We sell garden machines online, and our customers unpack them and set them up themselves.
We want a robotic lawn mower that cuts unattended inside a boundary wire and recharges at the dock we already sell.

1. Volume: 15,000 a year.
2. At most 700 mm long, 620 mm wide and 320 mm high, and at most 13.5 kg, so that it travels as one parcel. One person carries it; the carrying point holds twice its weight.
3. It arrives working after a 600 mm drop in its carton.
4. It cuts at least 200 mm wide. Cutting height runs from 25 mm or lower to 50 mm or higher, in steps of 5 mm or less. It is set by hand and can be read on the machine.
5. It travels at 0.45 m/s or more on the level, and climbs 20° on wet grass.
6. It runs at least 1.1 hours a charge at a mean draw of 55 W. The battery is nominally 22.2 V.
7. It fits our dock, which supplies 25.2 V and 3.5 A. The dock's plug is a wedge with a contact plate on each side, 64 mm apart at mid-length and narrowing 14° a side toward its tip. The plates lie 80 to 95 mm above the ground.
8. It follows our boundary wire.
9. It notices an obstacle on any side before pushing with more than 50 N.
10. The blades stand still within 2 s of a lift or of pressing the stop control. Nobody can reach the settings while they run. The blade tips stay at least 130 mm inside the outer edge. EN 50636-2-107 applies.
11. It lives outdoors all season, in sun and rain, to IP44.
12. Owners change blades and battery with ordinary hand tools, without unscrewing the housing of the electronics.

---

## What slope, wall and hand ask of it

I plan for 11.9 kg, or 117 N.

- **Climbing 20°:** 117 × sin 20° = 40 N, plus about 11 N of rolling drag in grass. At a 110 mm wheel radius that is 51 × 0.11 / 2 = 2.8 N m a wheel.
- **Pushing a wall:** at 7 N m peak torque, both wheels push with 2 × 7 / 0.11 = 127 N.
- **Carrying:** twice the weight is about 240 N.

## Fitting the cutter between wheels and toes

The blade circle has a radius of 110 mm. With 130 mm of toe clearance, half the width must be at least 240 mm. I take 275 mm, which also covers the rear wheels, whose outer faces are at 222 mm. The cutter sits 170 mm ahead of the axle, the battery between the wheel motors, and the casters in front.

| Choice | Taken | Rejected, and why |
|---|---|---|
| Steering | Two driven wheels and two casters; turns on the spot | Steered front wheels: at 350 mm wheelbase and 40° lock the radius is 417 mm |
| Cutting | Three swinging blades, about 0.8 J each at 2,500 rpm | Rigid 200 × 40 × 2 mm steel bar: about 15 J in one hit |
| Height | Whole cutter rises on a thread | Hinged 170 mm arm: 25 mm of travel tilts it ±4.2°, or 15 mm across a 200 mm circle |
| Obstacles | Floating shell, moves from 17 N | Motor current alone: the threshold must lie above the 51 N of a climb |

## Wheel, spindle and height drives

| Axis | Needs | Has |
|---|---|---|
| Rear wheel | 2.8 N m | Gearmotor: 3.5 N m rated, 7 peak, 46 rpm |
| Spindle | Cutting torque to be tested | 0.2 N m at 2,500 rpm, 52 W |
| Height dial | About 0.25 N m | Fingers on a 44 mm dial, about 11 N |

Each gearmotor drives a separate axle, so wheel loads stay out of its gearbox. If one wheel carries all 117 N, it overhangs the outer bearing's centre by 26 mm, with 13 mm between bearings. The outer 6003 then sees 117 × 39 / 13 = 351 N, against a static rating of about 3.2 kN. Four moulded pegs take the torque at 17.5 mm radius: 7 / 0.0175 / 4 = 100 N each, or 6.6 MPa in shear.

The blade motor stands in a cup with a six-start thread of 42 mm lead. Keys stop the cup turning, and a ring nut raises it. A dial on top turns the nut through a pinion: 18 teeth to 70, so 40 mm of height takes 3.7 turns. The dial torque assumes 40 N of weight and bellows force and a friction of 0.2 at the thread and under the nut; the detent adds to it. A leaf spring clicks into 21 notches, 2 mm apart in height. A pointer on the cup rises in a clear tube marked every 5 mm.

## A shell that feels bumps and lifts

The skirt and cover ride on three mounts. In each, a slider moves across in a yoke and the yoke moves lengthwise in a pocket, 10 mm each way. Two springs a mount centre each direction. At 0.35 N/mm and 8 mm preload, six springs start to move at 17 N and reach 38 N at the stop. Magnets over Hall sensors report the movement.

The shell can also rise 10 mm on the mounts' rods. Three plunger switches open after 3 mm. The front lift spring presses with 3.8 N and the rear ones with 16 N each, so a slanting wall does not easily tilt the shell. The grip hangs on the skirt. Carrying therefore lifts the shell first: the chassis, about 9 kg, outweighs the 42 N with which the springs press when the switches open. At 240 N the grip bends with 240 × 168 / 4 = 10 N m, about 18 MPa on a 560 mm³ section.

## Stop first, then open

The three lift switches, the stop switch and both lids' switches form one loop. Opening it makes a latch on the main board cut the drives and short the motor windings, without the processor. The panel lid is hooked shut until the stop bar is pressed, so nobody reaches the keys with the blades driven. The height lid has only magnets, which would let anyone reach the dial over driven blades, so its switch cuts the drives once the lid has risen 4 mm. A quick hand can still reach the dial while the blades run down, and the keys too, once the stop bar is pressed. Before release the height lid must get a hook that the stop bar frees, and a lower latch has to be worked out for it: the panel lid's stands 19 mm over the console's bridge, and the height lid leaves about 14 mm. The bar frees a hook as it cuts the drives, so both lids also need a bolt that the main board draws only once the blades stand still; this too has to be worked out. The disc assembly's inertia is about 0.0009 kg m². Stopping in 2 s from 262 rad/s takes a mean 0.12 N m, which shorted windings must prove.

## Pieces at 15,000 a year

This volume pays for moulds and press tools. Moulded walls get about 1° of draft and ribs 0.6°. Bearing seats cannot taper, so they are moulded 0.3 mm small and bored.

| Pieces | Material | Process |
|---|---|---|
| Skirt | PP, 3.8 mm wall, takes knocks | Injection moulding, slide for the port |
| Cover, lids, stop bar | ASA, for sunlight | Injection moulding |
| Badge, dial | ABS | Injection moulding; badge painted |
| Frames, console, mount caps, battery cover, nut retainer, stop keeper | PC-ABS | Injection moulding |
| Cup, disc, motor flanges, forks, grip, contact holder | PA6-GF30 | Injection moulding |
| Drum, sliders | PBT-GF30 | Injection moulding |
| Ring nut, yokes, lid latch | Acetal, slides well | Injection moulding |
| Pinion | PA6 | Injection moulding |
| Wheels, caster wheels, shield | PP-GF30 | Injection moulding; TPE treads moulded over the rear wheels |
| Bellows, boots | EPDM | Rubber moulding |
| Frame seal; gaskets and battery pads | EPDM sponge | Moulded; die cut |
| Blades | Stainless 420 | Stamped, hardened, ground |
| Axles; drive discs | Stainless 303; sintered stainless | Turned; sintered |
| Disc hub | Aluminium 6061 | Turned |
| Caster stems; blade screws and rods | 23MnB4; C10C | Cold headed, zinc plated |
| Contacts | Phosphor bronze, nickel | Stamped |
| Springs; detent leaf | Stainless 304; stainless 301 | Coiled; stamped |
| Height gauge; display pane; key film | PC; PC; PET | Injection moulding; die cut; die cut |
| Circuit boards | FR4 | Etched, reflowed |

Motors, bearings, shaft seals, battery, display, switches, connectors and standard screws are bought.

## Keeping the electronics dry

Two frames meet on one flat sponge seal with 17 screws. Everything that moves through the wall has its own seal: lips on the axles and spindle, an O-ring on the dial, a bellows round the cup. A membrane vent evens out pressure.

Leads lie in moulded forks. The blade motor's lead has a loop for the 40 mm of travel. All leads in the upper frame end on the key board, and one ribbon joins it to the main board. Plugs of one size share one pin-out. The shell's two leads unplug outside the sealed room.

## Building it and opening it again

1. Press the caster bearings into the lower frame, then fit the wheel drives from the sides.
2. Fit bellows, drum, cutter unit, pinion and detent, then shield and disc.
3. Fit the boards, plug in the ribbon, and close the upper frame.
4. Fit dial, battery, mounts, wheels and casters.
5. Lower the skirt, fit springs and rods, plug in the shell's leads, and add the cover.

Blades come off with a 3 mm hex key. The battery comes out below after four screws, and its plug is reached there.

## Against the brief

| Target | Verdict |
|---|---|
| 15,000 a year | Met by the chosen processes |
| Size, mass | Met: 635 × 550 × 287 mm, 11.9 kg |
| Carrying at twice the weight | Grip met by calculation, at 18 MPa against about 100 MPa for moist PA6-GF30; skirt and mounts to be tested |
| 600 mm drop | To be tested; the carton, which isn't designed yet, must support the chassis, not the floating shell |
| Cutting width and height | Met: 220 mm; 20 to 60 mm in 2 mm steps, with a gauge |
| Speed | 0.53 m/s at the gearmotors' 24 V, about 0.49 at 22.2 V, but under 0.45 below about 20.4 V; not shown for a low battery, so the maker must confirm the speed there or supply a faster gearing |
| 20° slope | Torque met; grip on wet grass open, and to be tested |
| 1.1 h at 55 W | Met on capacity: 61 of 80 Wh; mean draw to be tested |
| Dock | Fit met: contacts 64 mm apart, toed in 14°, and 79 to 104 mm above the ground, which covers the plates; the battery's maker must confirm that the 3.6 Ah pack takes 3.5 A |
| Boundary wire | To be tested |
| Obstacle under 50 N | 17 N from the springs as the shell starts to move, 24 N on a diagonal; friction to be tested |
| Blades still in 2 s | To be tested |
| Settings out of reach | Keys out of reach while the blades are driven, by lid latch and lid switch, but missed while they run down, since the stop bar frees the lid at once; height dial missed, since only magnets hold its lid and a hand can reach the dial while the blades run down |
| Toe clearance | Met: 165 mm, 155 with the shell pushed in |
| EN 50636-2-107, IP44 | To be tested |
| A season in the sun | Open: the skirt's PP must become a UV-stabilised grade, then be tested for weathering |
| Blade and battery change | Blades met; battery missed, since its cover also closes the electronics' room until the lead's passage is sealed |

Trade-offs I accept, and points still open:

- A slanting hit on a hard wall can still open a lift switch briefly. After a lift of under 0.5 s that comes with a bump, the software backs away and restarts; after any other, or once the stop bar or a lid has opened the loop, the blades wait for the start key. To tell these apart, the loop passes the stop and lid switches first, and the processor also reads it behind them. Whether EN 50636-2-107 allows this restart must be settled with the test house before release.
- On the slope the driven wheels, with about two thirds of the weight, need a friction of about 0.7. Wet grass often gives less, so this stays open: treads with more bite, or more weight on the driven wheels, must be worked out.
- The battery's lead passes from its well into the dry room, so a badly refitted cover lets water in. Before release, that passage must be sealed round the lead, with enough slack below the seal to lower the pack and unplug it. Room for that slack has to be worked out: the plug must come down 25 mm to clear the frame, and a fold of the 4 mm lead is about 28 mm wide, in a channel of 15 mm. The model still has neither this seal, nor the height lid's hook, nor the bolt for both lids.
- The wheel nut gets only 12 N m, because the hub is plastic.
- The cover fills from one edge gate at an estimated 130 MPa. A hot runner would ease that.

design.py (build123d, millimetres) builds the pieces and their assembly, and ends with product, the parts list, where each made piece names the folder of its shop programs. Its other words: bodies: what moves as one, the first standing still; joins: how the copies of a body hold; joints: a tree, each at 0 in the pose drawn; after: joints that move first; holds_by: the pair that keeps a setting, or hand, or load; stops: copies that meet at the end of a range; couples: gears, screws, belts and cables; followers: pushed along until they touch; rolls: how it runs on the floor; springs: their two ends; cables: drawn only; order: each copy with the way it comes from, and how far; show: about six seconds of the product at work; along: threaded on before the wire is fixed; window: a spring in windows of both bodies; slings: cloth or cord fast to two bodies; bends: pressed aside as the other moves; yearly: how many are made in a year; spec: the ratings, loads, sizes and flows of such a product; drives: what moves each axis. Part 1 of 4:

FILE: design.py
"""Robotic lawn mower: a sealed chassis on two driven wheels and two casters, under a floating shell.

The nose points to -y; the origin is on the ground under the middle of the rear axle.
Frames and shell are drawn in place; every other piece stands on its own axis, z.
"""

import functools
import math
from bisect import bisect

from build123d import *


WALL = 3
THIN, SKIRT_WALL = 2.5, 3.8  # walls of the small mouldings and of the bumper, whose melt runs 1000
DRAFT = 1
RIB_DRAFT = 0.6
SHUT_OFF = 3  # lean of the faces along which one half of a mould shuts on the other
ROOT_R, THIN_ROOT_R, RIB_ROOT_R = 1.5, 1.2, 0.8  # inside corners of the mouldings: between walls, between thin walls, and at ribs
SIDES = (1, -1)

# Thread-forming screws, as (thread, pilot hole, clearance hole, boss)
BIG = (4.2, 3.4, 4.6, 8.6)
SMALL = (2.9, 2.3, 3.3, 6)
RELIEF = 1.4  # pitches by which a thread's relief lies under its diameter

# Skirt: half of its lower edge in plan, then rows of (y, size)
PLAN = [(0, -483), (110, -471), (205, -433), (256, -365), (274, -245), (275, -95), (270, 40), (251, 121), (195, 143), (110, 149), (0, 152)]
HEM_Z = [(-485, 50), (-250, 56), (-20, 60), (155, 85)]
CREASE_Z = [(-485, 114), (-250, 118), (155, 140)]
CREASE_IN = [(-485, 5.5), (155, 3.5)]
CREASE_ROUND = 3
JOINT_Z = [(-450, 144), (-300, 150), (-80, 155), (140, 157)]
JOINT_IN = [(-485, 36), (-365, 26), (-150, 12), (155, 17)]
SEAT_T = 4.5  # the level pads under the cover's bosses
SEAM = 0.7  # the dark line between skirt and cover
LEDGE = 1  # the skirt's bright top edge outside the cover
DECK_OPENING = [(0, -396), (42, -396), (46, -416), (104, -416), (132, -384), (192, -384), (218, -300), (224, -128), (240, -114), (240, 112), (0, 112)]
BRIDGE_Z, BRIDGE_FLANGE = 176, 8  # top of the raised decks that stand on the mounts, and the flange under their free edges
BRIDGES = [(156, -428, -286, 40, 22), (252, -324, -286, 3, 10), (352, -106, 120, 3, 14)]  # width, front end, rear end, lean of the front wall, corner radius
DOME_GAP = (180, 101)  # width and rear end of the notch in the rear deck
NOSE_RIB_TOP, REAR_RIB_Z = [(-440, 144), (-420, 162), (-400, 175), (-356, 196)], 200  # the decks' ribs, as (y, z) in front
NOSE_RIBS, SPRING_BOX = (12, 38), 12  # x of the ribs that run down to the nose; half of the box round each lift spring
DECK_SCREWS = [(112, -304), (163, -88), (70, 109)]  # every deck's beams end on these screws of the cover
DECK_DRAINS = [(0, -315), (7.5, -330.5), *[(s * x, y) for x, y in [(25, -338), (25, -315), (112, 10), (119.5, 47.5), (112, 70), (144, 40), (152, 15), (146, -30), (150, -74)] for s in SIDES]]  # one for each cell between the ribs
COVER_TOWERS = {-145: 182, -304: NOSE_RIB_TOP[-1][1], -88: 214, 109: REAR_RIB_Z}  # y of the screws whose seats stand on hollow towers, and their tops
COVER_SCREWS = [(s * x, y) for x, y in [(118, -413), (206, -364), (233, -255), (238, -145), (193, 118), *DECK_SCREWS] for s in SIDES]
GRIP_SCREWS, GRIP_Z, GRIP_BAR, GRIP_WALL = [(s * 84, 125) for s in SIDES], (68, 130), 22, 22  # the grip hangs on the skirt: its underside and its seats
PORT_W, PORT_TOP, PORT_BOTTOM, PORT_R, PORT_BEVEL = 132, 97, 67, 38, 5

# Top cover: rows of (y, size)
SPINE_Z = [(-460, 150), (-380, 195), (-290, 237), (-180, 266), (-70, 278), (20, 275), (90, 252), (150, 216)]
WING_Z = [(-460, 142), (-400, 166), (-320, 177), (-240, 183), (-160, 208), (-70, 248), (10, 255), (80, 236), (150, 200)]
RIDGE_X = [(-460, 86), (-300, 104), (-60, 126), (150, 132)]
CROWN = 11.5  # the spine falls so far at 100 from the middle
FLANK = 66  # from the ridge to the hollow beside it
WING_FALL = 0.1
EDGE_SLOPE = (1.1, 3.5)  # rise of the rolled edge for each mm inward, at nose and tail
EDGE_FULL = 4.5
COVER_MIDDLE = -140

# Hatches
HATCH = [(0, -363), (42, -345), (68, -291), (86, -215), (96, -127), (105, 0), (110, 93)]
HATCH_GAP, SWING_GAP = 0.8, 2  # the wider one lets the height lid swing between the badge's arms
BADGE_END, STOP_FRONT, STOP_REAR = -293, -128, -80
ARM_W = [(BADGE_END, 5), (STOP_FRONT, 3.5)]  # the badge's arms beside the height lid
LID_PROUD = 2
LID_RIBS, LID_RIB = [(-256, 86), (-266, 82), (-276, 78)], (3.6, 0.6)  # y and length of the ribs across the height lid; their width and height
HEIGHT_HINGE = (-270, 234.2, 31)  # y, z, and x of the lid's lugs
PANEL_HINGE = (64, 243, 70)
LID_OPEN = 80  # both lids then stand past their dead centre
HINGE_PIN, HINGE_PIN_L, LUG_W = 3, 12, 3.6
LID_SLOTS = [[(66, -294), (70, -284), (70, -266), (40, -266), (40, -271.5), (31, -274)], [(110.5, 93), (109.6, 57), (78, 57), (78, 68.5)]]  # the lids' tails swing down through the console
LID_FEET = {"height": (62, -143), "panel": (66, -66)}
CATCH_X, CATCH_GAP = 30, 1  # between its feet, two magnets hold the height lid shut with about 6 N, against 2 N from its switch
LATCH_AT, LATCH_W, LATCH_PIN_L = (-66.5, 261), 8, 24  # y and z of the panel lid's latch, which the stop bar works
LATCH_ARM, LATCH_HOOK, LATCH_BITE, LATCH_SLACK = (18.5, 3.3, 2.5), 11.5, 2, 0.5  # the arm's round end (ahead, up, radius), the hook's height and hold, the lid's overtravel
LATCH_SPRING_Y, LATCH_SPRING_Z = LATCH_AT[0] - 12.5, (250, LATCH_AT[1] + LATCH_ARM[1] - LATCH_ARM[2])
STOP_HUMP = [(STOP_FRONT + 0.4, 3), (-121, 12.5), (-106, 11), (STOP_REAR - 0.4, 3)]  # y, height over the spine
STOP_HUMP_W = 62
STOP_Y, STOP_POST_X, STOP_TRAVEL = -104, 42, 5
STOP_SLOT, STOP_SLOT_FOOT = (8.6, 8.4), (10.8, 8.8)  # the posts run in slots that widen downward, so that the bar rocks when one end is pressed
KEEPER, KEEPER_NOTCH = (98, 36), 16
TRAY_Z, TRAY_BRIDGE_Z, TRAY_SLEEVE_Z, TRAY_SLEEVE_TOP, STOP_SPRING_Z = 224, 256, 245, 263, 271
TRAY_ENDS, TRAY_RIB_Z, TRAY_SPRUE_AT = (-298, 95), TRAY_Z - 7.5, (10, -178)
TRAY_SCREWS = [(s * x, y) for x, y in [(94, -235), (105, -165), (115, -30), (120, 40)] for s in SIDES]
BADGE_SCREWS, BADGE_SEAT = [(s * 20, -305) for s in SIDES], TRAY_Z - 3  # its bosses stand in sunk seats
BADGE_TABS, TRAY_RIM = (-200, -136), 6  # y of the tabs under the badge's arms; the console's rim lies so far under the hatches

# Charging contacts
HOLDER_Z, HOLDER_POST = 108, (49, -451, 17, 71)  # underside of its plate; x, y, diameter and lower end of the posts
HOLDER_SCREWS = [(s * 72, -430) for s in SIDES]
HOLDER_TOP = 128
CONTACT_X, CONTACT_Y, CONTACT_T, CONTACT_W, CONTACT_H, CONTACT_FOOT = 32, -443, 0.8, 30, 29, 16
CONTACT_BEND, CONTACT_CORNER, CONTACT_TOE = 2.4, 3, 14
CONTACT_LIP = (5, 23, 55)  # length, height and angle of the flared ends, which lead the dock's plug in
CONTACT_HOLES = [(-9, s * 7) for s in SIDES]
LEAD_FORK, LEAD_D = (-50, -406), 5  # holds the charging lead's sheath

# Frames
TUB = [(0, -386), (92, -386), (92, -305), (132, -255), (132, -100), (154, -72), (154, 88), (0, 88)]
TUB_R, TUB_DRAFT, TUB_WALL = 14, 1.5, 3.5
RIM_Z, FLOOR_Z, DEEP_Z, STEP_Y = 150, 100, 62, -46  # the seal's plane, the undersides of both floors, the step between them
GUARD_X, GUARD_Y, GUARD_RIBS = 152, (-268, -80), (-208, -142)  # an outer wall on each side of the cutter
GROOVE_W, GROOVE_DEPTH, RIM_W, SEAL_W, SEAL_H = 5.2, 3, 7.7, 4.2, 4.5  # the sponge seal is squeezed by a third
FRAME_SCREWS = [(s * x, y) for x, y in [(66, -397.5), (103.5, -320), (143.5, -240), (143.5, -175), (143.5, -110), (165.5, -56), (165.5, 60), (100, 99.5)] for s in SIDES] + [(0, 99.5)]
SHELF_Z = RIM_Z + WALL
DOME_W, DOME_FRONT, DOME_REAR, DOME_Z, DOME_DRAFT, DOME_R = 152, -272, 84, 214, 4, 12
SWITCH_AT, VENT_AT, M12_HOLE, M16_HOLE = (-112, 50), (112, 50), 12.3, 16.3
CHARGE_SOCKET, STOP_SOCKET = (58, -362, FLOOR_Z), (-104, -142, SHELF_Z)  # the shell's two leads plug in here; a JST VH plug passes their holes
SOCKET_BARREL, PLUG_AXIS, PLUG_REACH = 10, 25, 26  # of the round connectors: the thread in the wall, and where the angled plug's lead leaves
LID_FORKS, SPRUE_AT = [(104, y) for y in (-225, -120)], (0, -104)  # the upper frame's leads are tied in these forks
GUIDE_X, GUIDE_Y, GUIDE_W, GUIDE_Z = 80, (-225, -145), 17, 124  # forks that keep the harness off the height gears
GASKET_T, GASKET_SET, SPACER_D = 2, 1.3, 7.8  # sponge gaskets, free and fitted; the screws clamp through spacers of the fitted height

# Battery: twelve 18650 cells in a case
BATTERY, BATTERY_Y, BATTERY_Z = (74, 80, 59), 12, 64.4
WELL, WELL_Z = (77, 83), 127  # the well's mouth and ceiling
BATTERY_SCREWS = [(a * 47, BATTERY_Y + b * 47) for a in SIDES for b in SIDES]
CHANNEL, BATTERY_SOCKET_Z = (15, 9), 70  # the pack's socket and its lead pass behind the well
BATTERY_COVER, BATTERY_COVER_Y = (108, 114), 15
COVER_RIB, COVER_RIB_PITCH = (2, 10), 38  # thickness and depth of the rim and ribs that keep the cover flat on its gasket
COVER_RELIEF = (27, 6)  # within this square round each screw they are only so deep, and leave the driver room
BATTERY_PAD, PAD_T = (60, 56), 5

# Wheel drives; their pieces have z along the axle, outward
WHEEL_D, WHEEL_W, WHEEL_X, RIM_R, TREAD_R, LUGS = 220, 34, 205, 98, 104, 18
AXLE_Z = WHEEL_D / 2
PAD_X, PAD, PAD_OPENING = 166, (86, 60), 50
PAD_SCREWS = [(a * 36, b * 22) for a in SIDES for b in SIDES]
MOTOR_X, MOTOR_D, MOTOR_L, MOTOR_FLANGE = 150, 42, 104, 46  # the gearmotor's face
MOTOR_SCREWS = [(a * 18, b * 18) for a in SIDES for b in SIDES]
FLANGE_PLATE = PAD_X + GASKET_SET - MOTOR_X
BEARING_6003, BEARING_608 = (17, 22.8, 35, 10), (8, 12.5, 22, 7)  # bore, inner ring, outside, width
AXLE_BEARINGS, AXLE_SEAL_Z, FLANGE_L, FLANGE_SEAT = (11, 24), 35, 42.5, 34.94
FLANGE_SHOULDER = (AXLE_BEARINGS[0] + BEARING_6003[3], AXLE_BEARINGS[1] - 0.2)  # thinner than the spacer between the inner rings, so that nothing preloads the bearings
AXLE_START, AXLE_SHOULDER, AXLE_END, AXLE_THREAD = 3, 44, 84, 57
SEAL_LEAD = (1, 2.8)  # the cone over which the seal's lip slides on, DIN 3760
AXLE_SEAL_D, AXLE_TIP_D, AXLE_FLATS, TANG, SLOT_DEPTH = 20, 16, 13, 6, 6
CIRCLIP_GROOVE = (16.2, 1.1)  # DIN 471 17 x 1
DRIVE_DISC_D, DRIVE_DISC_T, PEG_R, PEG_D, PEGS = 46, 5, 17.5, 4.4, 4
WHEEL_WEB = MOTOR_X + AXLE_SHOULDER + DRIVE_DISC_T - WHEEL_X
WHEEL_HUB_L, WHEEL_RIBS = 10, 12

# Casters
CASTER_AT, CASTER_TRAIL, CASTER_D, CASTER_W = (160, -350), 25, 90, 32
CASTER_BOSS_Z, CASTER_SEAT = (113, RIM_Z - GROOVE_DEPTH), 21.94  # the seats of the 608 bearings are bored
FORK_GAP, FORK_OUTSIDE, FORK_Z, LEG_FRONT = 38, 44.8, 96, -17  # between and over the axle pads, under the crown, ahead of the stem
SPACER_PILOT = 12.6  # a web between each pair of bearings centres their spacer
STEM_D, STEM_SEAT, STEM_HEAD, STEM_GROOVE = 7.96, 7.9, (13, 4), (7, 0.95)  # the groove takes a DIN 6799 clip

# Cutter; its pieces are drawn with the blades' underside at z = 0
CUTTER_Y, CUT_Z, CUT_RANGE, CUT_D = -170, 40, (20, 60), 220
BLADE_R, BLADE_W, BLADE_T, BLADE_HEEL, BLADE_HOLE, BLADE_BEVEL = 88, 18, 0.8, 8, 6.3, 20
BLADE_TIP = math.sqrt((CUT_D / 2) ** 2 - (BLADE_W / 2) ** 2) - BLADE_R
BLADE_ANGLES = (30, 150, 270)
DISC_R, DISC_Z, DISC_HUB_Z, FAN_RIBS = 98, 1.4, 6, 9
BLADE_SCREW = ((11, 2.6), (6, DISC_Z), (4, 6), 0.7, (3, 2))  # head, shoulder, thread, pitch, socket
BLADE_INSERT, ROD_INSERT = (4, 5.6, 5.7), (6, 8, 12.7)  # heat-set inserts: thread, the maker's hole, length
HUB_FLANGE, HUB_BOSS, HUB_SPIGOT, HUB_SCREW_R, HUB_SET_Z = (44, 7), (20, 24), 16, 16, 20
SHAFT_D, SHAFT_FLAT, SHAFT_FLAT_L = 8, 3.5, 5
BELLOWS_T, BELLOWS_SET, BELLOWS_R = 1.5, 1.2, (48, 57)  # its flanges, free and fitted; its folds
BELLOWS_WEB, BELLOWS_BEAD = 1, (36.7, 0.7)  # under the cup the flange is thinner than its gap, and seals on a half-round bead outside the screws: its place and radius
SHIELD_R, CUP_Z = 121, 35
SHIELD_Z = CUP_Z - BELLOWS_SET - THIN
BLADE_MOTOR_D, BLADE_MOTOR_L, BLADE_MOTOR_SCREW_R, SHIELD_SCREW_R = 57, 62, 19, 32.3
CUP_R, CUP_THREAD_R, CUP_KEY = 38, 41, 6.3  # core, crest, half angle of the four key ways
LEAD, STARTS, THREAD_ROOT, THREAD_CREST, LUG_ANGLE = 42, 6, 4.4, 1.8, 36
COLLAR_R, COLLAR_Z = 60, 120
DRUM_Z = (105, 138)
DRUM_SCREWS = [(a * 51, b * 51) for a in SIDES for b in SIDES]
NUT_TOP, NUT_LUG_Z, GEAR_Z, MODULE, NUT_TEETH, PINION_TEETH, BACKLASH = 156, 144, (141, 149), 1.5, 70, 18, 0.25
CUP_L = NUT_TOP - CUT_RANGE[0] - CUP_Z
RETAINER_Z, RETAINER_R, RETAINER_ANGLES = GEAR_Z[1] + 0.3, 61, (0, 90, 180)
CLICKS, CLICK_R, CLICK_W, CLICK_DEPTH = 21, 48, 6.8, 1.2  # a click is 2 mm of height; the notches are wider than the leaf and the nut's play
LEAF_T, LEAF_W, LEAF_L, LEAF_DROP, LEAF_BEND = 0.4, 5.2, 26, 30, 2.4
LEAF_Z, LEAF_SCREWS = RETAINER_Z + 9.5, [(CLICK_R, -LEAF_L - y) for y in (3.5, 10.5)]
DIAL_Y = CUTTER_Y - MODULE * (NUT_TEETH + PINION_TEETH) / 2
DIAL_D, DIAL_SHAFT, DIAL_Z, DIAL_H, DIAL_SPIGOT = 42, 13, DOME_Z + 4.3, 17, (10, 8, 8)  # spigot: diameter, flats, length
PINION_BORE_Z, PINION_FLOOR = DIAL_Z - 5, 1.8  # a floor parts the shaft's hollow from the dial screw's pilot, and keeps rain out of the chassis
GATE_RELIEF = (3.4, 0.7)  # width and depth of the groove across the floor of the dial's socket
GAUGE_AT, GAUGE_D, GAUGE_BORE, GAUGE_FOOT = (-40.5, -7), 10, 6.4, (16, 1.2)  # a pointer on the cup rises in a clear tube beside the dial; from the cutter's axis
GAUGE_FLAT = 0.6  # on the gauge's foot, so that the gate's mark clears the seat
GAUGE_ZERO, GAUGE_STEP, POINTER_D = DOME_Z + 1, 5, 3.6  # the tick of the lowest cut, and the step to the next

# Shell mounts; their pieces stand on the pocket's floor
MOUNTS = [(0, -338), (112, 40), (-112, 40)]
FLOAT, LIFT, POCKET_DEPTH, CAP, CAP_SCREW_Y = 10, 10, 17.1, (70, 93), 39
POCKET_Z, POCKET_R = SHELF_Z + GASKET_SET - POCKET_DEPTH, 1  # the yoke's runners are rounded to clear the corners of the floor
SLIDER, YOKE, YOKE_WEB, SLIDER_BOSS = (36, 37), (60, 42.4), (8.9, 10.9), 14.4
TROUGH, TROUGH_X, TROUGH_Y, FINGER = (30, 6.6, 6), 23.5, 15.3, (2.8, 2.2)  # the centring springs lie whole in the yoke; fingers of slider and cap stand at their ends
BOOT_COLLAR, BOOT_FOLDS = (27.5, 24.8), (24.5, 31)  # radius and top of the cap's collar; the low and high folds of the boot
BOOT_CUFF, BOOT_NECK, BOOT_CLAMP = (27.2, 1.6), 6.8, (57, 1.5)  # radius and wall of its cuff; radius of its neck, which is stretched by 6%; inside and wire of its clamp
ROD_D, ROD_HEAD, ROD_THREAD, ROD_PLAY = 8, (18, 4), 9, 1.4  # the play lets the shell tilt when one edge is lifted
SLEEVE_Z = (170, 189)
ROD_L = SLEEVE_Z[1] + LIFT - SLEEVE_Z[0]
MOUNT_ROD = (ROD_HEAD, (ROD_D, ROD_L), (6, ROD_THREAD), 1, (5, 3))
MAGNET_D, MAGNET_T, MAGNET_SEAT = 8, 3, 8.15
SPRINGS = {  # wire, outside, active coils, free and fitted length
    "centring": (0.55, 6, 14, 38, TROUGH[0]),
    "lift": (1, 16.5, 5, 31, SLEEVE_Z[1] + LIFT - BRIDGE_Z),
    "rear lift": (1.2, 16.5, 6, 42, SLEEVE_Z[1] + LIFT - BRIDGE_Z),  # holds the shell level against a slanting bump, and yields to the chassis's weight
    "latch": (0.5, 6, 7, 17, LATCH_SPRING_Z[1] - LATCH_SPRING_Z[0]),
    "stop": (1, 19, 3, 24, STOP_SPRING_Z - TRAY_BRIDGE_Z),
}

# Safety switches. Stop and lid switches ride on the shell; the skirt holds a lift switch down beside each mount, wherever it has floated
PLUNGER_TOP, PLUNGER_STROKE, SWITCH_BARREL, SWITCH_WELL = 17.5, 6, 22, 24  # they switch 1 from the free end; the well takes the nut's spanner
STOP_SWITCH, STOP_GAP, LID_SWITCH, LID_PRESS, LIFT_PRESS = (0, STOP_Y, TRAY_BRIDGE_Z), 0.5, (-84, -8, 250), 5, 4
HEIGHT_SWITCH = (-29, -138, TRAY_BRIDGE_Z)  # under the height lid, beside its finger notch
LIFT_SWITCHES = [(x, y, BRIDGE_Z - SKIRT_WALL - PLUNGER_TOP + LIFT_PRESS) for x, y in [(-56, -352), (125, -32), (-125, -32)]]

# Boards
BOARD_T, BOARD_POST = 1.6, 7
MAIN_BOARD, MAIN_Z = (124, 120), 140
MAIN_HOLES = [(a * 31, b * 33) for a in SIDES for b in SIDES]
HALL_BOARD, HALL_HOLES = (38, 22), [(s * 14.5, 0) for s in SIDES]
HALL_CEILING = POCKET_Z - WALL  # each bump sensor lies 12 under its magnet, in 10 mT
WIRE_BOARD, WIRE_AT, WIRE_HOLES = (160, 28), (0, -283, 112), [(s * 48, 0) for s in SIDES]
PANEL_Y, LCD_Y, LCD_HOLES, LCD_VIEW, LCD_POST = 3, -20, [(a * 44, b * 32.5) for a in SIDES for b in SIDES], (72, 40), 8
KEY_BOARD, KEY_Y, KEY_POST, KEY_HOLES = (112, 38), 37, 6.7, [(x, b * 12) for x in (50, 0, -50) for b in SIDES]
KEYS = [(x, y) for y in (-9, 7) for x in (-33, -11, 11, 33)]
FILM, FILM_T, KEY_OPENING, PANE, PANE_T = (112, 108), 0.18, (15, 13), (84, 52), 1

# Connectors as (length, width, height of the socket, height with the plug), and their places on the boards
CONNECTORS = {  # plugs of one size have one pin-out, so that swapped leads do no harm
    "Motor": (31.6, 8.5, 9.4, 16.5), "Switch": (15.8, 8.5, 9.4, 16.5), "Power": (11.8, 8.5, 9.4, 16.5), "Charge": (7.9, 8.5, 9.4, 16.5),  # JST VH 8, 4, 3 and 2
    "Signal": (9.9, 4.5, 6, 8), "Loop": (7.9, 4.5, 6, 8),  # JST PH 4 and 3
    "Ribbon": (33, 8.9, 9, 15), "Display": (20.3, 8.9, 9, 15),  # IDC 2 x 10 and 2 x 5
}
VH_WAYS, VH_PITCH, VH_OFFSET, VH_HOLE = {"Motor": 8, "Switch": 4, "Power": 3, "Charge": 2}, 3.96, 0.55, 1.7  # the pins of the JST VH sockets
MAIN_SOCKETS = {
    "Motor": {"left": (43, -52), "blade": (0, -52), "right": (-43, -52)},
    "Switch": {"switch": (-44, 50)},
    "Power": {"battery": (-19, 45)},
    "Charge": {"dock": (44, 50)},
    "Signal": {"wire": (50, 21)},
    "Ribbon": {"panel": (11, 51)},
}
HALL_SOCKET, WIRE_SOCKET, LCD_PINS = (0, 6.5), (26, 8), (-22, 32.5)
KEY_SOCKETS = {  # all leads of the upper frame end on the key board
    "Signal": {"front bump": (12, -15.5), "left bump": (38, -15.5), "right bump": (-38, -15.5)},
    "Loop": {"left lift": (25, -15.5), "front lift": (-12, -15.5), "right lift": (-25, -15.5), "stop": (-38, 14.5)},
    "Ribbon": {"main board": (22, -1)},
    "Display": {"display": (-22, -1)},
}

# Standard parts
PAN_HEADS = {4.2: (8, 2, 5.2, 3.49, 3.36, 0.8), 2.9: (5.5, 1.39, 3.6, 2.41, 2.32, 0.6), 4: (8, 1.39, 4.9, 3.1, 0.48, 3.1)}  # head and its rim's height, crown and its height, point's length and tip
WHEEL_WASHER, BONDED_SEAL, AXLE_SPACER = (30, 17, 3), (8.6, 4.9, 1), (22, 17.1, 3)  # ISO 7089 M16; for M4; a ground ring
TERMINAL_T, TERMINAL_L = 0.7, 17

UP = (Align.CENTER, Align.CENTER, Align.MIN)
DOWN = (Align.CENTER, Align.CENTER, Align.MAX)
FLIP = Rot(180, 0, 0)


def lean(height, draft=DRAFT):
    return abs(height) * math.tan(math.radians(draft))


def polar(radius, angle):
    return radius * math.cos(math.radians(angle)), radius * math.sin(math.radians(angle))


def curve(rows):
    """The natural spline through rows of (place, size), as a function."""
    t, v = zip(*rows)
    h = [b - a for a, b in zip(t, t[1:])]
    bend = [0.0] * len(t)
    for _ in range(30):
        for i in range(1, len(t) - 1):
            bend[i] = (6 * ((v[i + 1] - v[i]) / h[i] - (v[i] - v[i - 1]) / h[i - 1]) - h[i - 1] * bend[i - 1] - h[i] * bend[i + 1]) / (2 * (h[i - 1] + h[i]))

    def size(at):
        i = min(max(bisect(t, at) - 1, 0), len(h) - 1)
        a, b = (t[i + 1] - at) / h[i], (at - t[i]) / h[i]
        return a * v[i] + b * v[i + 1] + ((a**3 - a) * bend[i] + (b**3 - b) * bend[i + 1]) * h[i] ** 2 / 6

    return size


def eased(t):
    t = min(max(t, 0), 1)
    return t * t * (3 - 2 * t)


def both_sides(half):
    """A whole outline from its right half, which starts and ends on the middle line."""
    return [*half, *[(-x, y) for x, y in half[-2:0:-1]]]


def outline(points, radius=0, grow=0):
    """A sketch through these corners, rounded, and offset outward by grow."""
    with BuildSketch() as sketch:
        with BuildLine():
            Polyline(*points, close=True)
        make_face()
        if radius:
            fillet(sketch.vertices(), radius)
        if grow:
            offset(amount=grow)
    return sketch.sketch


def window(width, length, radius, x=0, y=0):
    with BuildSketch() as sketch:
        with Locations((x, y)):
            RectangleRounded(width, length, radius) if radius else Rectangle(width, length)
    return sketch.sketch


def round_plan(d, flats=0):
    """A circle, with two flats so far apart."""
    with BuildSketch() as sketch:
        Circle(d / 2)
        if flats:
            Rectangle(d + 1, flats, mode=Mode.INTERSECT)
    return sketch.sketch


def section(points):
    """A sketch of (radius, z) corners, to revolve about z."""
    return Plane.XZ * outline(points)


def drafted(sketch, wide, narrow, draft=DRAFT):
    """The sketch, extruded from z = wide to z = narrow with draft."""
    face = Pos(0, 0, wide) * sketch.face()
    if face.normal_at().Z * (narrow - wide) < 0:
        face = -face
    return Solid.extrude_taper(face, (0, 0, narrow - wide), draft)


def rib(a, b, root, tip, thickness=2):
    """A drafted rib from a to b in plan, so thick at z = root."""
    way = Vector(*b) - Vector(*a)
    side = Vector(-way.Y, way.X).normalized() * thickness / 2
    return drafted(outline([Vector(*a) - side, Vector(*b) - side, Vector(*b) + side, Vector(*a) + side]), root, tip, RIB_DRAFT)


def turned(points):
    return Solid.revolve(section(points).face(), 360, Axis.Z)


def post(d, tip, root, draft=RIB_DRAFT):
    """A drafted round post, d across at z = tip."""
    return turned([(0, tip), (d / 2, tip), (d / 2 + lean(root - tip, draft), root), (0, root)])


def bore(d, mouth, floor, lead=0.4, draft=0):
    """A round hole with a lead-in, d across at z = mouth."""
    way = math.copysign(1, floor - mouth)
    return turned([(0, mouth), (d / 2 + lead, mouth), (d / 2, mouth + way * lead), (d / 2 - lean(floor - mouth, draft), floor), (0, floor)])


def boss(screw, tip, root):
    return post(screw[3], tip, root)


def pilot(screw, mouth, floor):
    return bore(screw[1] + 0.1, mouth, floor, draft=RIB_DRAFT)


def hole(d, z0, z1):
    return Solid.make_cylinder(d / 2, abs(z1 - z0), Plane.XY.offset(min(z0, z1)))


def domed(body, radius, end=-1):
    """The body with the edges of its top rounded; end=0 rounds those of its foot."""
    return body.fillet(radius, body.edges().group_by(Axis.Z)[end])


def roots(builder, *levels):
    """The edges along which the last feature meets the piece; with levels, those at these heights."""
    edges = builder.edges(Select.NEW)
    return edges.filter_by(lambda edge: any(abs(edge.center().Z - z) < 0.01 for z in levels)) if levels else edges


# ---------------------------------------------------------------- the skin

hem_z, crease_z, crease_in, joint_z, joint_in = map(curve, (HEM_Z, CREASE_Z, CREASE_IN, JOINT_Z, JOINT_IN))
spine_z, wing_z, ridge_x, arm_w = map(curve, (SPINE_Z, WING_Z, RIDGE_X, ARM_W))
hatch_x = curve([(y, x) for x, y in HATCH[2:]])


@functools.cache
def stations(count):
    """Even steps round the skirt's lower edge, from the tail: each a point and the way inward."""
    edge = Edge.make_spline(PLAN[::-1], tangents=[(1, 0, 0), (-1, 0, 0)], scale=False)
    half = [(edge @ (2 * k / count), (edge % (2 * k / count)).cross(Vector(0, 0, 1))) for k in range(count // 2 + 1)]
    return half + [tuple(Vector(-v.X, v.Y) for v in station) for station in half[-2:0:-1]]


def lofted(rings):
    return Solid.make_loft([Wire(Edge.make_spline(ring, periodic=True, parameters=list(range(len(ring) + 1)))) for ring in rings])


@functools.cache
def below(height, rise=0):
    """All that lies under a line of the side view."""
    line = [(-400, y, height(y) + rise) for y in range(-500, 181, 20)]
    corners = [line[-1], (-400, 180, -50), (-400, -500, -50), line[0]]
    return Solid.extrude(Face(Wire([Edge.make_spline(line), *Wire.make_polygon(corners, close=False).edges()])), (800, 0, 0))


@functools.cache
def skirt_body(wall=0):
    """The skirt's skin, or the room so far inside it; it runs on past hem and joint."""
    rings = []
    for step in (-1, -0.88, -0.76, -0.64, -0.52, -0.4, -0.3, -0.2, -0.12, -0.05, 0.02, 0.1, 0.2, 0.32, 0.45, 0.58, 0.72, 0.86, 1):
        ring = []
        for edge, inward in stations(80):
            y = edge.Y
            crease, foot, top = crease_z(y), 42 - wall, 162 + wall
            z = crease + step * (top - crease if step > 0 else crease - foot)
            lower = crease_in(y) / (crease - hem_z(y))
            upper = (joint_in(y) - crease_in(y)) / (joint_z(y + joint_in(y) * inward.Y) - crease)
            past = math.hypot(z - crease, CREASE_ROUND)
            slope = lower + (upper - lower) * (1 + (z - crease) / past) / 2
            inset = lower * (z - hem_z(y)) + (upper - lower) * (z - crease + past) / 2 + wall * math.hypot(1, slope)
            ring.append(edge + inward * inset + Vector(0, 0, z))
        rings.append(ring)
    return lofted(rings)


def rolled(height, joint, inward):
    """The cover's height so far inward of its rim, where the top rolls down into the joint."""
    slope = EDGE_SLOPE[0] + (EDGE_SLOPE[1] - EDGE_SLOPE[0]) * eased((joint + 400) / 380)
    rise, full = slope * inward, max(height - joint_z(joint), 8)
    return joint_z(joint) + rise / (1 + (max(rise, 0) / full) ** EDGE_FULL) ** (1 / EDGE_FULL)


def top_z(x, y):
    """The spine, its flanks and the wings over the wheels."""
    t = min(max((abs(x) - ridge_x(y)) / FLANK, 0), 1)
    flank, past = 1 - (1 - t) ** 3 * (1 + 3 * t), max(abs(x) - HATCH[-1][0], 0)
    return (1 - flank) * (spine_z(y) - CROWN * ((x / 100) ** 2 - 3 * (past / 100) ** 2)) + flank * (wing_z(y) - WING_FALL * (abs(x) - 200))


def hatch_z(x, y):
    """The cover's height where the hatches lie in it."""
    end = PLAN[0][1] if y < COVER_MIDDLE else PLAN[-1][1]
    rim = end - math.copysign(joint_in(end) + LEDGE, end)
    return rolled(spine_z(y), rim, abs(rim - y)) - CROWN * (x / 100) ** 2


@functools.cache
def cover_body(wall=0):
    """The cover's skin, or the room so far inside it: rings from under its rim to the middle of the hatch."""
    middle = Vector(0, COVER_MIDDLE)
    scales = (1.02, 1, 0.987, 0.974, 0.96, 0.945, 0.93, 0.91, 0.89, 0.865, 0.84, 0.81, 0.775, 0.74, 0.7, 0.66, 0.62, 0.58, 0.54, 0.5, 0.46, 0.42, 0.38, 0.34, 0.3, 0.26, 0.22)
    rings = [[] for _ in scales]
    for edge, inward in stations(136):
        rim = edge + inward * (joint_in(edge.Y) + LEDGE)
        for ring, size in zip(rings, scales):
            p = middle + (rim - middle) * size
            ring.append(Vector(p.X, p.Y, rolled(top_z(p.X, p.Y), rim.Y, (p - rim).dot(inward))))
    inside = []
    for before, ring, after in zip(rings, rings[1:], rings[2:]):
        normals = [(after[i] - before[i]).cross(ring[(i + 1) % len(ring)] - ring[i - 1]).normalized() for i in range(len(ring))]
        inside.append([p - n * wall for p, n in zip(ring, normals)])
    feet = [[p + (p - q) * ((p.Z - 136 + wall) * share / (q.Z - p.Z)) for p, q in zip(*inside[:2])] for share in (1, 0.5)]
    rise = (spine_z(COVER_MIDDLE + 50) - spine_z(COVER_MIDDLE - 50)) / 100
    return lofted([*feet, *inside, [Vector(p.X, p.Y, spine_z(COVER_MIDDLE) + rise * (p.Y - COVER_MIDDLE) - 2.4 - wall) for p in rings[-1]]])


def crown_arc(half, y, rise, way=1):
    return Edge.make_spline([(way * x * half, y, hatch_z(x * half, y) + rise) for x in (1, 0.5, 0, -0.5, -1)], parameters=[0, 1, 2, 3, 4])


def closed(*parts):
    """A wire through these edges and points, with straight lines between them."""
    ends = [(p @ 0, p @ 1) if isinstance(p, Edge) else (Vector(p), Vector(p)) for p in parts]
    edges = []
    for k, part in enumerate(parts):
        edges += [part] * isinstance(part, Edge) + [Edge.make_line(ends[k][1], ends[(k + 1) % len(parts)][0])]
    return Wire(edges)


@functools.cache
def under_hatch(rise):
    """All that lies under the hatches' surface, raised so far."""
    return Solid.make_loft([closed(crown_arc(170, y, rise), (-170, y, 100), (170, y, 100)) for y in range(-385, 116, 20)])


@functools.cache
def hatch_edge(count=24):
    """Points round the hatch's nose and back along both sides, each with the way inward."""
    edge = Edge.make_spline([*[(-x, y) for x, y in HATCH[:0:-1]], *HATCH])
    steps = [0.5 + math.copysign(abs(k / count) ** 1.5, k) / 2 for k in range(-count, count + 1)]
    return [(edge @ t, Vector(0, 0, 1).cross(edge % t)) for t in steps]


def hatch_wire(inset, z=None, rise=0):
    points = [p + n * inset for p, n in hatch_edge()]
    points = [(p.X, min(p.Y, HATCH[-1][1]) if 0 < k < len(points) - 1 else HATCH[-1][1], hatch_z(p.X, p.Y) + rise if z is None else z) for k, p in enumerate(points)]
    return closed(Edge.make_spline(points))


def lid_plate(front, rear, half):
    """A crowned plate with bevelled sides; half gives its half width at each y."""
    sections = []
    for k in range(9):
        y = front + (rear - front) * k / 8
        w = half(y)
        shoulder = hatch_z(w, y) + LID_PROUD - 1.2
        sections.append(closed(crown_arc(w - 2, y, LID_PROUD), (-w, y, shoulder), crown_arc(w, y, LID_PROUD - WALL, -1), (w, y, shoulder)))
    return Solid.make_loft(sections)


def height_lid_x(y):
    return hatch_x(y) - arm_w(y) - SWING_GAP


def panel_lid_x(y):
    return hatch_x(y) - HATCH_GAP


def deck_z(y):
    return joint_z(y) - SKIRT_WALL


# ---------------------------------------------------------------- the shell


def bridge_body(width, front, rear, slope, radius, wall=0):
    """A raised deck of the skirt, or the room so far inside it."""
    foot = deck_z(front if slope > radius else rear) - 1 - wall
    levels = []
    for z in (foot, BRIDGE_Z - wall):
        up = (z - foot - wall) / (BRIDGE_Z - foot - wall)
        y0, y1 = front + slope * up + wall * math.hypot(1, slope / (BRIDGE_Z - foot)), rear - 3 * up - wall
        levels.append(Pos(0, 0, z) * window(width - 6 * up - 2 * wall, y1 - y0, radius - wall, y=(y0 + y1) / 2).wire())
    return Solid.make_loft(levels, ruled=True)


def cover_seat(x, y):
    """The level at which a boss of the cover stands on the skirt."""
    return COVER_TOWERS.get(y, joint_z(y) + 0.4)


def deck_opening():
    """The opening in the skirt's deck; its edge leans, since the core comes through it and shuts on the cavity."""
    return drafted(outline([p for p in both_sides(DECK_OPENING) if p[0]], 6, 1), BRIDGE_Z - 46, BRIDGE_Z - SKIRT_WALL - BRIDGE_FLANGE, SHUT_OFF)


def port_body():
    """The nose port: a bevelled mouth and a short land behind it."""
    tip = PLAN[0][1]
    nose = curve([(-x, y) for x, y in PLAN[3:0:-1]] + PLAN[:4])
    tilt = crease_in(tip) / (crease_z(tip) - hem_z(tip))

    def mouth(grow, back):
        w, top, low, r = PORT_W / 2 + grow, PORT_TOP + grow / 2, PORT_BOTTOM - grow, PORT_R + grow
        side = [(w - r + r * math.cos(a), top - (top - low) * math.sin(a)) for a in (math.radians(k) for k in range(0, 91, 15))] + [(k * (w - r) / 3, low) for k in (2, 1)]
        edges = [side + [(0, low)] + [(-x, z) for x, z in side[::-1]], [(k * w / 2, top) for k in (-2, -1, 0, 1, 2)]]
        return Wire([Edge.make_spline([(x, nose(x) + tilt * (z - hem_z(tip)) + back, z) for x, z in e], parameters=list(range(len(e)))) for e in edges])

    return Solid.make_loft([mouth(1.6 * PORT_BEVEL, -30), mouth(1.4 * PORT_BEVEL, -0.8), mouth(0, 2.4), mouth(-0.4, 20)], ruled=True)


def nose_ribs():
    """The ribs that run from the front deck's cross beam, past the mount, down to the nose."""
    (front, foot), top, beam = NOSE_RIB_TOP[0], NOSE_RIB_TOP[-1][1], DECK_SCREWS[0][1]
    side_view = extrude(Plane.YZ * outline([(front, foot - 6), (beam + 5, foot - 6), (beam + 5, top), *NOSE_RIB_TOP[::-1]]), amount=100, both=True, mode=Mode.PRIVATE)
    return [rib((s * x, front - 1), (s * x, beam), foot - 5, top + 1, 3.2) & side_view for x in NOSE_RIBS for s in SIDES]


def deck_ribs():
    """The beams that carry each mount's sleeve to the cover's screws on both sides of it."""
    (front_x, front_y), (side_x, side_y), (_, rear_y) = DECK_SCREWS
    (_, nose), (x, y), box = MOUNTS[0], MOUNTS[1], SPRING_BOX
    front = [((-front_x, front_y), (front_x, front_y)), *[((-NOSE_RIBS[1], nose + b), (NOSE_RIBS[1], nose + b)) for b in (box, -box)]]
    half = [((x + a, side_y), (x + a, rear_y)) for a in (box, -box)] + [((side_x, side_y), (side_x, y + box))] + [((x - box, b), (side_x, b)) for b in (side_y, y - box, y + box)]
    half += [((x + box, y - box), (side_x, side_y / 3)), ((side_x, side_y / 3), (x + box, side_y))]
    rear = [((-x - box, rear_y), (x + box, rear_y)), *[((s * a, b), (s * c, d)) for (a, b), (c, d) in half for s in SIDES]]
    return [rib(a, b, BRIDGE_Z - 1, top, 2.6) for lines, top in ((front, NOSE_RIB_TOP[-1][1]), (rear, REAR_RIB_Z)) for a, b in lines]


def make_skirt():
    with BuildPart() as skirt:
        add(skirt_body() & below(joint_z))
        add([bridge_body(*b) for b in BRIDGES] + nose_ribs())
        add(skirt_body(SKIRT_WALL) & below(joint_z, -SKIRT_WALL), mode=Mode.SUBTRACT)
        add([bridge_body(*b, SKIRT_WALL) for b in BRIDGES], mode=Mode.SUBTRACT)
        add(below(hem_z), mode=Mode.SUBTRACT)
        add(port_body(), mode=Mode.SUBTRACT)
        add(deck_opening(), mode=Mode.SUBTRACT)  # the chassis and wheels pass here
        add(drafted(window(DOME_GAP[0], 300, 20, y=DOME_GAP[1] - 150), BRIDGE_Z - 14, BRIDGE_Z + 1, RIB_DRAFT), mode=Mode.SUBTRACT)
        with Locations(*MOUNTS):  # sleeves that ride on the mounts' rods
            add(turned([(0, SLEEVE_Z[0]), (6.6, SLEEVE_Z[0]), (6.8, BRIDGE_Z - 1), (6.5, SLEEVE_Z[1]), (0, SLEEVE_Z[1])]))
            add(bore(ROD_D + ROD_PLAY, SLEEVE_Z[0], SLEEVE_Z[1], 0.5, 0.5), mode=Mode.SUBTRACT)
        add(deck_ribs())
        add([Pos(*at) * hole(3, BRIDGE_Z - SKIRT_WALL, BRIDGE_Z) for at in DECK_DRAINS], mode=Mode.SUBTRACT)
        for x, y in COVER_SCREWS:  # level seats for the cover's screws
            seat, foot = cover_seat(x, y), BRIDGE_Z - SKIRT_WALL if (abs(x), y) in DECK_SCREWS else deck_z(y) - 1
            with Locations((x, y)):
                if y in COVER_TOWERS:
                    add(post(13.6, seat, foot, DRAFT))
                    add(post(9, seat - SEAT_T, deck_z(y) - 1, DRAFT), mode=Mode.SUBTRACT)
                else:
                    add(post(10, seat - SEAT_T, seat, 0))
                add(hole(BIG[2], seat - SEAT_T, seat), mode=Mode.SUBTRACT)
        for x, y in HOLDER_SCREWS:  # bosses for the contact holder, each tied to the nose by a rib
            add(rib((x, y), (x, y - 28), joint_z(y) - 1, HOLDER_TOP, 2.2) & skirt_body(SKIRT_WALL / 2))
            with Locations((x, y)):
                add(boss(BIG, HOLDER_TOP, joint_z(y) - 1))
                add(pilot(BIG, HOLDER_TOP, deck_z(y) + 1), mode=Mode.SUBTRACT)
        for x, y in GRIP_SCREWS:  # bosses for the grip; a fin on the tail's wall backs each of its legs
            seat = GRIP_Z[1]
            add([fin & skirt_body(SKIRT_WALL / 2) for fin in (rib((x, y), (x, y + 30), joint_z(y) - 1, seat, 3), rib((x, y + 7.8), (x, y + 30), seat + 1, GRIP_Z[0] + 26, 2.4))])
            with Locations((x, y)):
                add(boss(BIG, seat, joint_z(y) - 1))
                add(pilot(BIG, seat, deck_z(y) + 1), mode=Mode.SUBTRACT)
    return skirt.part


def cover_ceiling(x, y):
    """The height of the cover's inside at that place."""
    return max(p.Z for p, _ in cover_body(WALL).find_intersection_points(Axis((x, y, 0), (0, 0, 1))))


def make_top_cover():
    seats = [(x, y, cover_seat(x, y)) for x, y in COVER_SCREWS] + [(x, y, TRAY_Z) for x, y in TRAY_SCREWS]
    with BuildPart() as bosses:
        for x, y, z in seats:
            top = cover_ceiling(x, y)
            with Locations((x, y)):
                add(boss(BIG, z, top + 20))
                add(pilot(BIG, z, top - 1.5), mode=Mode.SUBTRACT)
        add(cover_body(WALL / 2), mode=Mode.INTERSECT)
    with BuildPart() as cover:
        add(cover_body())
        add(cover_body(WALL), mode=Mode.SUBTRACT)
        add(below(joint_z, SEAM), mode=Mode.SUBTRACT)
        extrude(Face(hatch_wire(0, z=180)), amount=120, dir=(0, 0, 1), mode=Mode.SUBTRACT)
        add(bosses.part)
    return cover.part


def badge_tabs(inner, outer, top, draft=SHUT_OFF):
    """Drafted blocks along the badge's arms, from inner to outer beside the hatch's edge, up to top over its surface."""
    blocks = []
    for y in BADGE_TABS:
        for s in SIDES:
            plan = outline([(s * (hatch_x(y + b) + a), y + b) for a, b in ((inner, -5), (outer, -5), (outer, 5), (inner, 5))[::s]])
            z = hatch_z(hatch_x(y), y)
            blocks.append(drafted(plan, z + 4, z - 12, draft) & under_hatch(top))
    return blocks


def make_badge():
    """The silver nose of the hatch, with a bevelled rim that runs back as two arms."""
    lid_side = [(height_lid_x(y) + SWING_GAP, y) for y in range(BADGE_END, STOP_FRONT + 20, 15)]
    with BuildPart() as badge:
        add(Solid.make_loft([hatch_wire(0.4, z=170), hatch_wire(0.5, rise=0.3), hatch_wire(7.5, rise=3.3), hatch_wire(8, z=300)], ruled=True))
        add(under_hatch(LID_PROUD + 0.2), mode=Mode.INTERSECT)
        add(under_hatch(-1.8), mode=Mode.SUBTRACT)
        with Locations((0, STOP_FRONT - 0.4, 150)):
            Box(300, 300, 200, align=(Align.CENTER, Align.MIN, Align.MIN), mode=Mode.SUBTRACT)
        with BuildSketch(Plane.XY.offset(180)):
            with BuildLine():
                Spline(*lid_side)
                Spline(*[(-x, y) for x, y in lid_side])
                for x, y in (lid_side[0], lid_side[-1]):
                    Line((-x, y), (x, y))
            make_face()
        extrude(amount=120, dir=(0, 0, 1), mode=Mode.SUBTRACT)
        add([tab - under_hatch(-TRAY_RIM) for tab in badge_tabs(-3, -0.4, -1, DRAFT) + badge_tabs(-3, 5.3, -3.5)])  # caught between console and cover
        for x, y in BADGE_SCREWS:
            with Locations((x, y)):
                add(boss(SMALL, BADGE_SEAT, hatch_z(x, y)))
                add(pilot(SMALL, BADGE_SEAT, hatch_z(x, y) + 0.3), mode=Mode.SUBTRACT)
    return badge.part


def cross_pad(tip, root, reach=6):
    """Two crossed ribs, whose end presses a plunger."""
    return rib((-reach, 0), (reach, 0), root, tip, 2.2) + rib((0, -reach), (0, reach), root, tip, 2.2)


def strike_roof():
    """The height of the flat over the panel lid's strike, at the lid's front edge."""
    return hatch_z(0, STOP_REAR) + LID_PROUD - WALL - 0.2


def strike():
    """The toe under the panel lid, over which the latch hooks; its underside pushes the latch aside as the lid shuts."""
    y, z = LATCH_AT[0], LATCH_AT[1] + LATCH_HOOK
    front, roof, tip, back = STOP_REAR + HATCH_GAP / 2, strike_roof(), y - LATCH_BITE / 2, y + LATCH_BITE / 2 + 0.5
    side_view = [(front, roof + 6), (front, roof), (back, roof - lean(back - front)), (back, z), (tip, z), (tip, z - 0.6), (back, z - 4), (back + 2.2, z - 4), (back + 2.2 + lean(14), roof + 6)]
    return extrude(Plane.YZ * outline(side_view), amount=10, both=True, mode=Mode.PRIVATE) & drafted(window(LATCH_W + 2, 60, 0, y=y), roof + 7, z - 5)


def lid_fittings(hinge, foot, latched=False):
    """Two hinge lugs, two feet and a pad for its switch under a lid, with a catch magnet's seat or a strike."""
    y, z, x = hinge
    with BuildPart() as fittings:
        for s in SIDES:
            top = hatch_z(x, y) + 0.6
            add(drafted(window(LUG_W + 0.2, 8.5, 0, s * (x + LUG_W / 2), y), top + 4, z - 4, RIB_DRAFT))
            with Locations((s * foot[0], foot[1])):
                add(post(3.6, TRAY_BRIDGE_Z + LATCH_SLACK * latched, hatch_z(*foot) + 3))
        if latched:
            add([strike(), Pos(*LID_SWITCH[:2]) * cross_pad(LID_SWITCH[2] + PLUNGER_TOP - LID_PRESS, hatch_z(*LID_SWITCH[:2]) + 3)])
        else:
            with Locations((CATCH_X, foot[1])):
                face = TRAY_BRIDGE_Z + CATCH_GAP
                add(post(MAGNET_D + 3, face, hatch_z(CATCH_X, foot[1]) + 3))
                add([bore(MAGNET_SEAT, face, face + MAGNET_T), bore(MAGNET_D - 1, face + 1, 290, 0.1, RIB_DRAFT)], mode=Mode.SUBTRACT)
            add([Pos(*HEIGHT_SWITCH[:2]) * cross_pad(HEIGHT_SWITCH[2] + PLUNGER_TOP - LID_PRESS, hatch_z(*HEIGHT_SWITCH[:2]) + 3)])
        chamfer(fittings.edges().filter_by(Axis.X).filter_by_position(Axis.Z, z - 4.1, z - 3.9), 2)
        add(under_hatch(0), mode=Mode.INTERSECT)
        with Locations(Location((0, y, z), (0, 90, 0))):
            Cylinder(HINGE_PIN / 2 - 0.04, 300, mode=Mode.SUBTRACT)
    return fittings.part


def make_height_lid():
    rear = STOP_FRONT - HATCH_GAP / 2
    with BuildPart() as lid:
        add(lid_plate(BADGE_END + 1.4, rear, height_lid_x))
        add(lid_fittings(HEIGHT_HINGE, LID_FEET["height"]))
        for y, length in LID_RIBS:
            ridge = drafted(window(length, LID_RIB[0], 1.5, y=y), hatch_z(0, y) - 3, hatch_z(0, y) + 4, 2)
            add((ridge & under_hatch(LID_PROUD + LID_RIB[1])) - under_hatch(LID_PROUD - 1))
        y, z, x = HEIGHT_HINGE
        add([Location((0, y, z), (0, 90 * s, 0)) * hole(HINGE_PIN + 0.1, x + 8, 90) for s in SIDES], mode=Mode.SUBTRACT)  # way for the cores of the hinge holes
        with BuildSketch(Plane.XY.offset(250)):  # finger notch
            with Locations((0, rear)):
                Ellipse(17, 15)
        extrude(amount=40, mode=Mode.SUBTRACT)
    return lid.part


def make_panel_lid():
    with BuildPart() as lid:
        add(lid_plate(STOP_REAR + HATCH_GAP / 2, HATCH[-1][1] - 2.6, panel_lid_x))
        add(lid_fittings(PANEL_HINGE, LID_FEET["panel"], latched=True))
        with Locations((0, -44, hatch_z(0, -44) + LID_PROUD - 1)):  # round thumb recess
            Cone(10, 13, 3, align=UP, mode=Mode.SUBTRACT)
    return lid.part

def stop_body(wall=0):
    """The stop bar with its raised middle, or the room so far under it."""
    sections = []
    for k, (y, rise) in enumerate(STOP_HUMP):
        y += wall * (-0.2, 0.7, 0, 0.2)[k]
        w, hump, base = panel_lid_x(y) + wall, STOP_HUMP_W - 0.6 * wall, LID_PROUD + 0.5 - wall
        sides = [[(s * x, y, hatch_z(x, y) + base) for x in (w, (w + hump) / 2, hump)] for s in SIDES]
        top = crown_arc(hump - 0.45 * rise, y, rise - wall * (1.1 if k in (1, 2) else 1))
        sections.append(closed(Edge.make_spline(sides[0]), top, Edge.make_spline(sides[1][::-1]), (-w - 0.5, y, 215 - wall), (w + 0.5, y, 215 - wall)))
    return Solid.make_loft(sections, ruled=True)


def make_stop_button():
    with BuildPart() as posts:  # guide posts, spring seats, ribs that end the stroke, a pad for the switch and a finger for the latch
        with Locations(*[(s * STOP_POST_X, STOP_Y) for s in SIDES]):
            add(post(7.4, TRAY_SLEEVE_Z, 290, 0.5))
            add([rib(polar(3, a), polar(10, a), 290, STOP_SPRING_Z, 1.8) for a in range(0, 360, 90)])
            add(pilot(BIG, TRAY_SLEEVE_Z, 278), mode=Mode.SUBTRACT)
        with Locations((0, STOP_Y)):
            add(cross_pad(STOP_SWITCH[2] + PLUNGER_TOP + STOP_GAP, 290))
            add([rib((s * 12, 0), (s * 26, 0), 290, TRAY_BRIDGE_Z + STOP_TRAVEL, 2.2) for s in SIDES])
        ahead, up, radius = LATCH_ARM
        add(rib((0, LATCH_AT[0] - ahead - 5), (0, LATCH_AT[0] - ahead + 2.5), 290, LATCH_AT[1] + up + radius, 2.6))
        add(stop_body(THIN / 2), mode=Mode.INTERSECT)
    with BuildPart() as room:
        add(stop_body(THIN))
        lengthwise = room.edges().filter_by(lambda edge: abs(edge.tangent_at().Y) > 0.1)
        ridge = room.edges().sort_by(Axis.Z)[-2:].sort_by(Axis.Y)[0]
        fillet([ridge, *lengthwise.filter_by_position(Axis.X, THIN - STOP_HUMP_W, STOP_HUMP_W - THIN)], THIN_ROOT_R)
    with BuildPart() as button:
        add(stop_body())
        add(room.part, mode=Mode.SUBTRACT)
        add(posts.part)
        fillet(roots(button), RIB_ROOT_R)
    return button.part


def make_stop_keeper():
    """Screwed under the stop bar's posts, it keeps the bar in; the stop switch hangs through its notch."""
    with BuildPart() as keeper:
        with BuildSketch():
            RectangleRounded(*KEEPER, 6)
            with Locations(*[(s * STOP_POST_X, 0) for s in SIDES]):
                Circle(BIG[2] / 2, mode=Mode.SUBTRACT)
            with Locations((0, KEEPER[1] / 2)):
                SlotCenterToCenter(KEEPER[1], KEEPER_NOTCH, rotation=90, mode=Mode.SUBTRACT)
        extrude(amount=THIN)
    return keeper.part


def make_lid_latch():
    """A bell crank on its pin's axis, x to the rear and y up: the stop bar presses its arm down, and its hook lets the panel lid go."""
    (ahead, up, radius), hook, tip = LATCH_ARM, LATCH_HOOK, LATCH_BITE / 2
    stem = -tip - 0.3
    with BuildPart() as latch:
        with BuildSketch():
            Circle(4)
            with Locations((-ahead, up)):
                Circle(radius)
            Polygon((-ahead, up - radius), (0, up - radius), (stem, 4), (stem, hook), (tip, hook), (tip, hook + 0.4), (stem, hook + 2.8), (stem - 3, hook + 2.8), (stem - 3, up + 1), (-ahead, up + 1), align=None)
        extrude(amount=LATCH_W / 2, both=True, taper=0.5)
        add(hole(HINGE_PIN - 0.08, -LATCH_W, LATCH_W), mode=Mode.SUBTRACT)
    return latch.part


def tray_wire(grow, z):
    side = [(hatch_x(y) + 2 + grow, y, z) for y in (TRAY_ENDS[0] - grow, -250, -200, -130, -50, 30, TRAY_ENDS[1] + grow)]
    return closed(Edge.make_spline(side), Edge.make_spline([(-x, y, z) for x, y, z in side[::-1]]))


def tray_hump(wall=0):
    """The bridge under the stop button, or the room so far under it."""
    return domed(drafted(window(160 - 2 * wall, 104 - 2 * wall, 10 - wall, y=STOP_Y), TRAY_Z - 1 - wall, TRAY_BRIDGE_Z - wall, 5), THIN_ROOT_R + THIN - wall)


def pin_seats():
    """Each pin's loop in the console, as (x, y, z, the floor that it stands on, the way from it to the saddle)."""
    lids = [(s * (x - 2.3), y, z, TRAY_Z, -s) for y, z, x in (HEIGHT_HINGE, PANEL_HINGE) for s in SIDES]
    return lids + [(s * (LATCH_W / 2 + 2.3), *LATCH_AT, TRAY_BRIDGE_Z, s) for s in SIDES]


def loop_cheeks(x, y, z, floor, proud=0):
    """The room between the two sides of a hinge loop, which lean, since the core's pin shuts on the cavity along them."""
    half = LUG_W / 2 + proud
    side = [(x + half - lean(5, SHUT_OFF), z + 5), (x + half + lean(z - floor + 7, SHUT_OFF), floor - 7)]
    return extrude(Plane.XZ.offset(-y) * outline([*side, *[(2 * x - a, b) for a, b in side[::-1]]]), amount=6, both=True, mode=Mode.PRIVATE)


def hinge_loop(x, y, z, floor):
    with BuildPart() as loop:
        add(drafted(window(8, 7.6, 0, x, y), floor - 1, z + 3.5, RIB_DRAFT))
        fillet(loop.edges().filter_by(Axis.X).group_by(Axis.Z)[-1], 3.2)
        add(loop_cheeks(x, y, z, floor), mode=Mode.INTERSECT)
    return loop.part


def hinge_windows():
    """The slots under the console's hinge loops, each ending in half of the pin's bore."""
    with BuildPart() as slots:
        for x, y, z, floor, _ in pin_seats():
            depth = z - floor + 6
            with BuildSketch(Plane.YZ.offset(x)):
                with Locations((y, z)):
                    Circle(HINGE_PIN / 2 + 0.12)
                    Polygon((-1.62, 0), (-1.62 - lean(depth), -depth), (1.62 + lean(depth), -depth), (1.62, 0), align=None)
            extrude(amount=4, both=True)
        add(Compound([loop_cheeks(x, y, z, floor, 0.02) for x, y, z, floor, _ in pin_seats()]), mode=Mode.INTERSECT)
    return slots.part


def switch_well(top, foot, wall=0):
    """A hollow tower for a plunger switch, or the room so far inside it."""
    return domed(post(SWITCH_WELL + 2 * (THIN - wall), top - wall, foot, DRAFT), THIN_ROOT_R + THIN - wall)
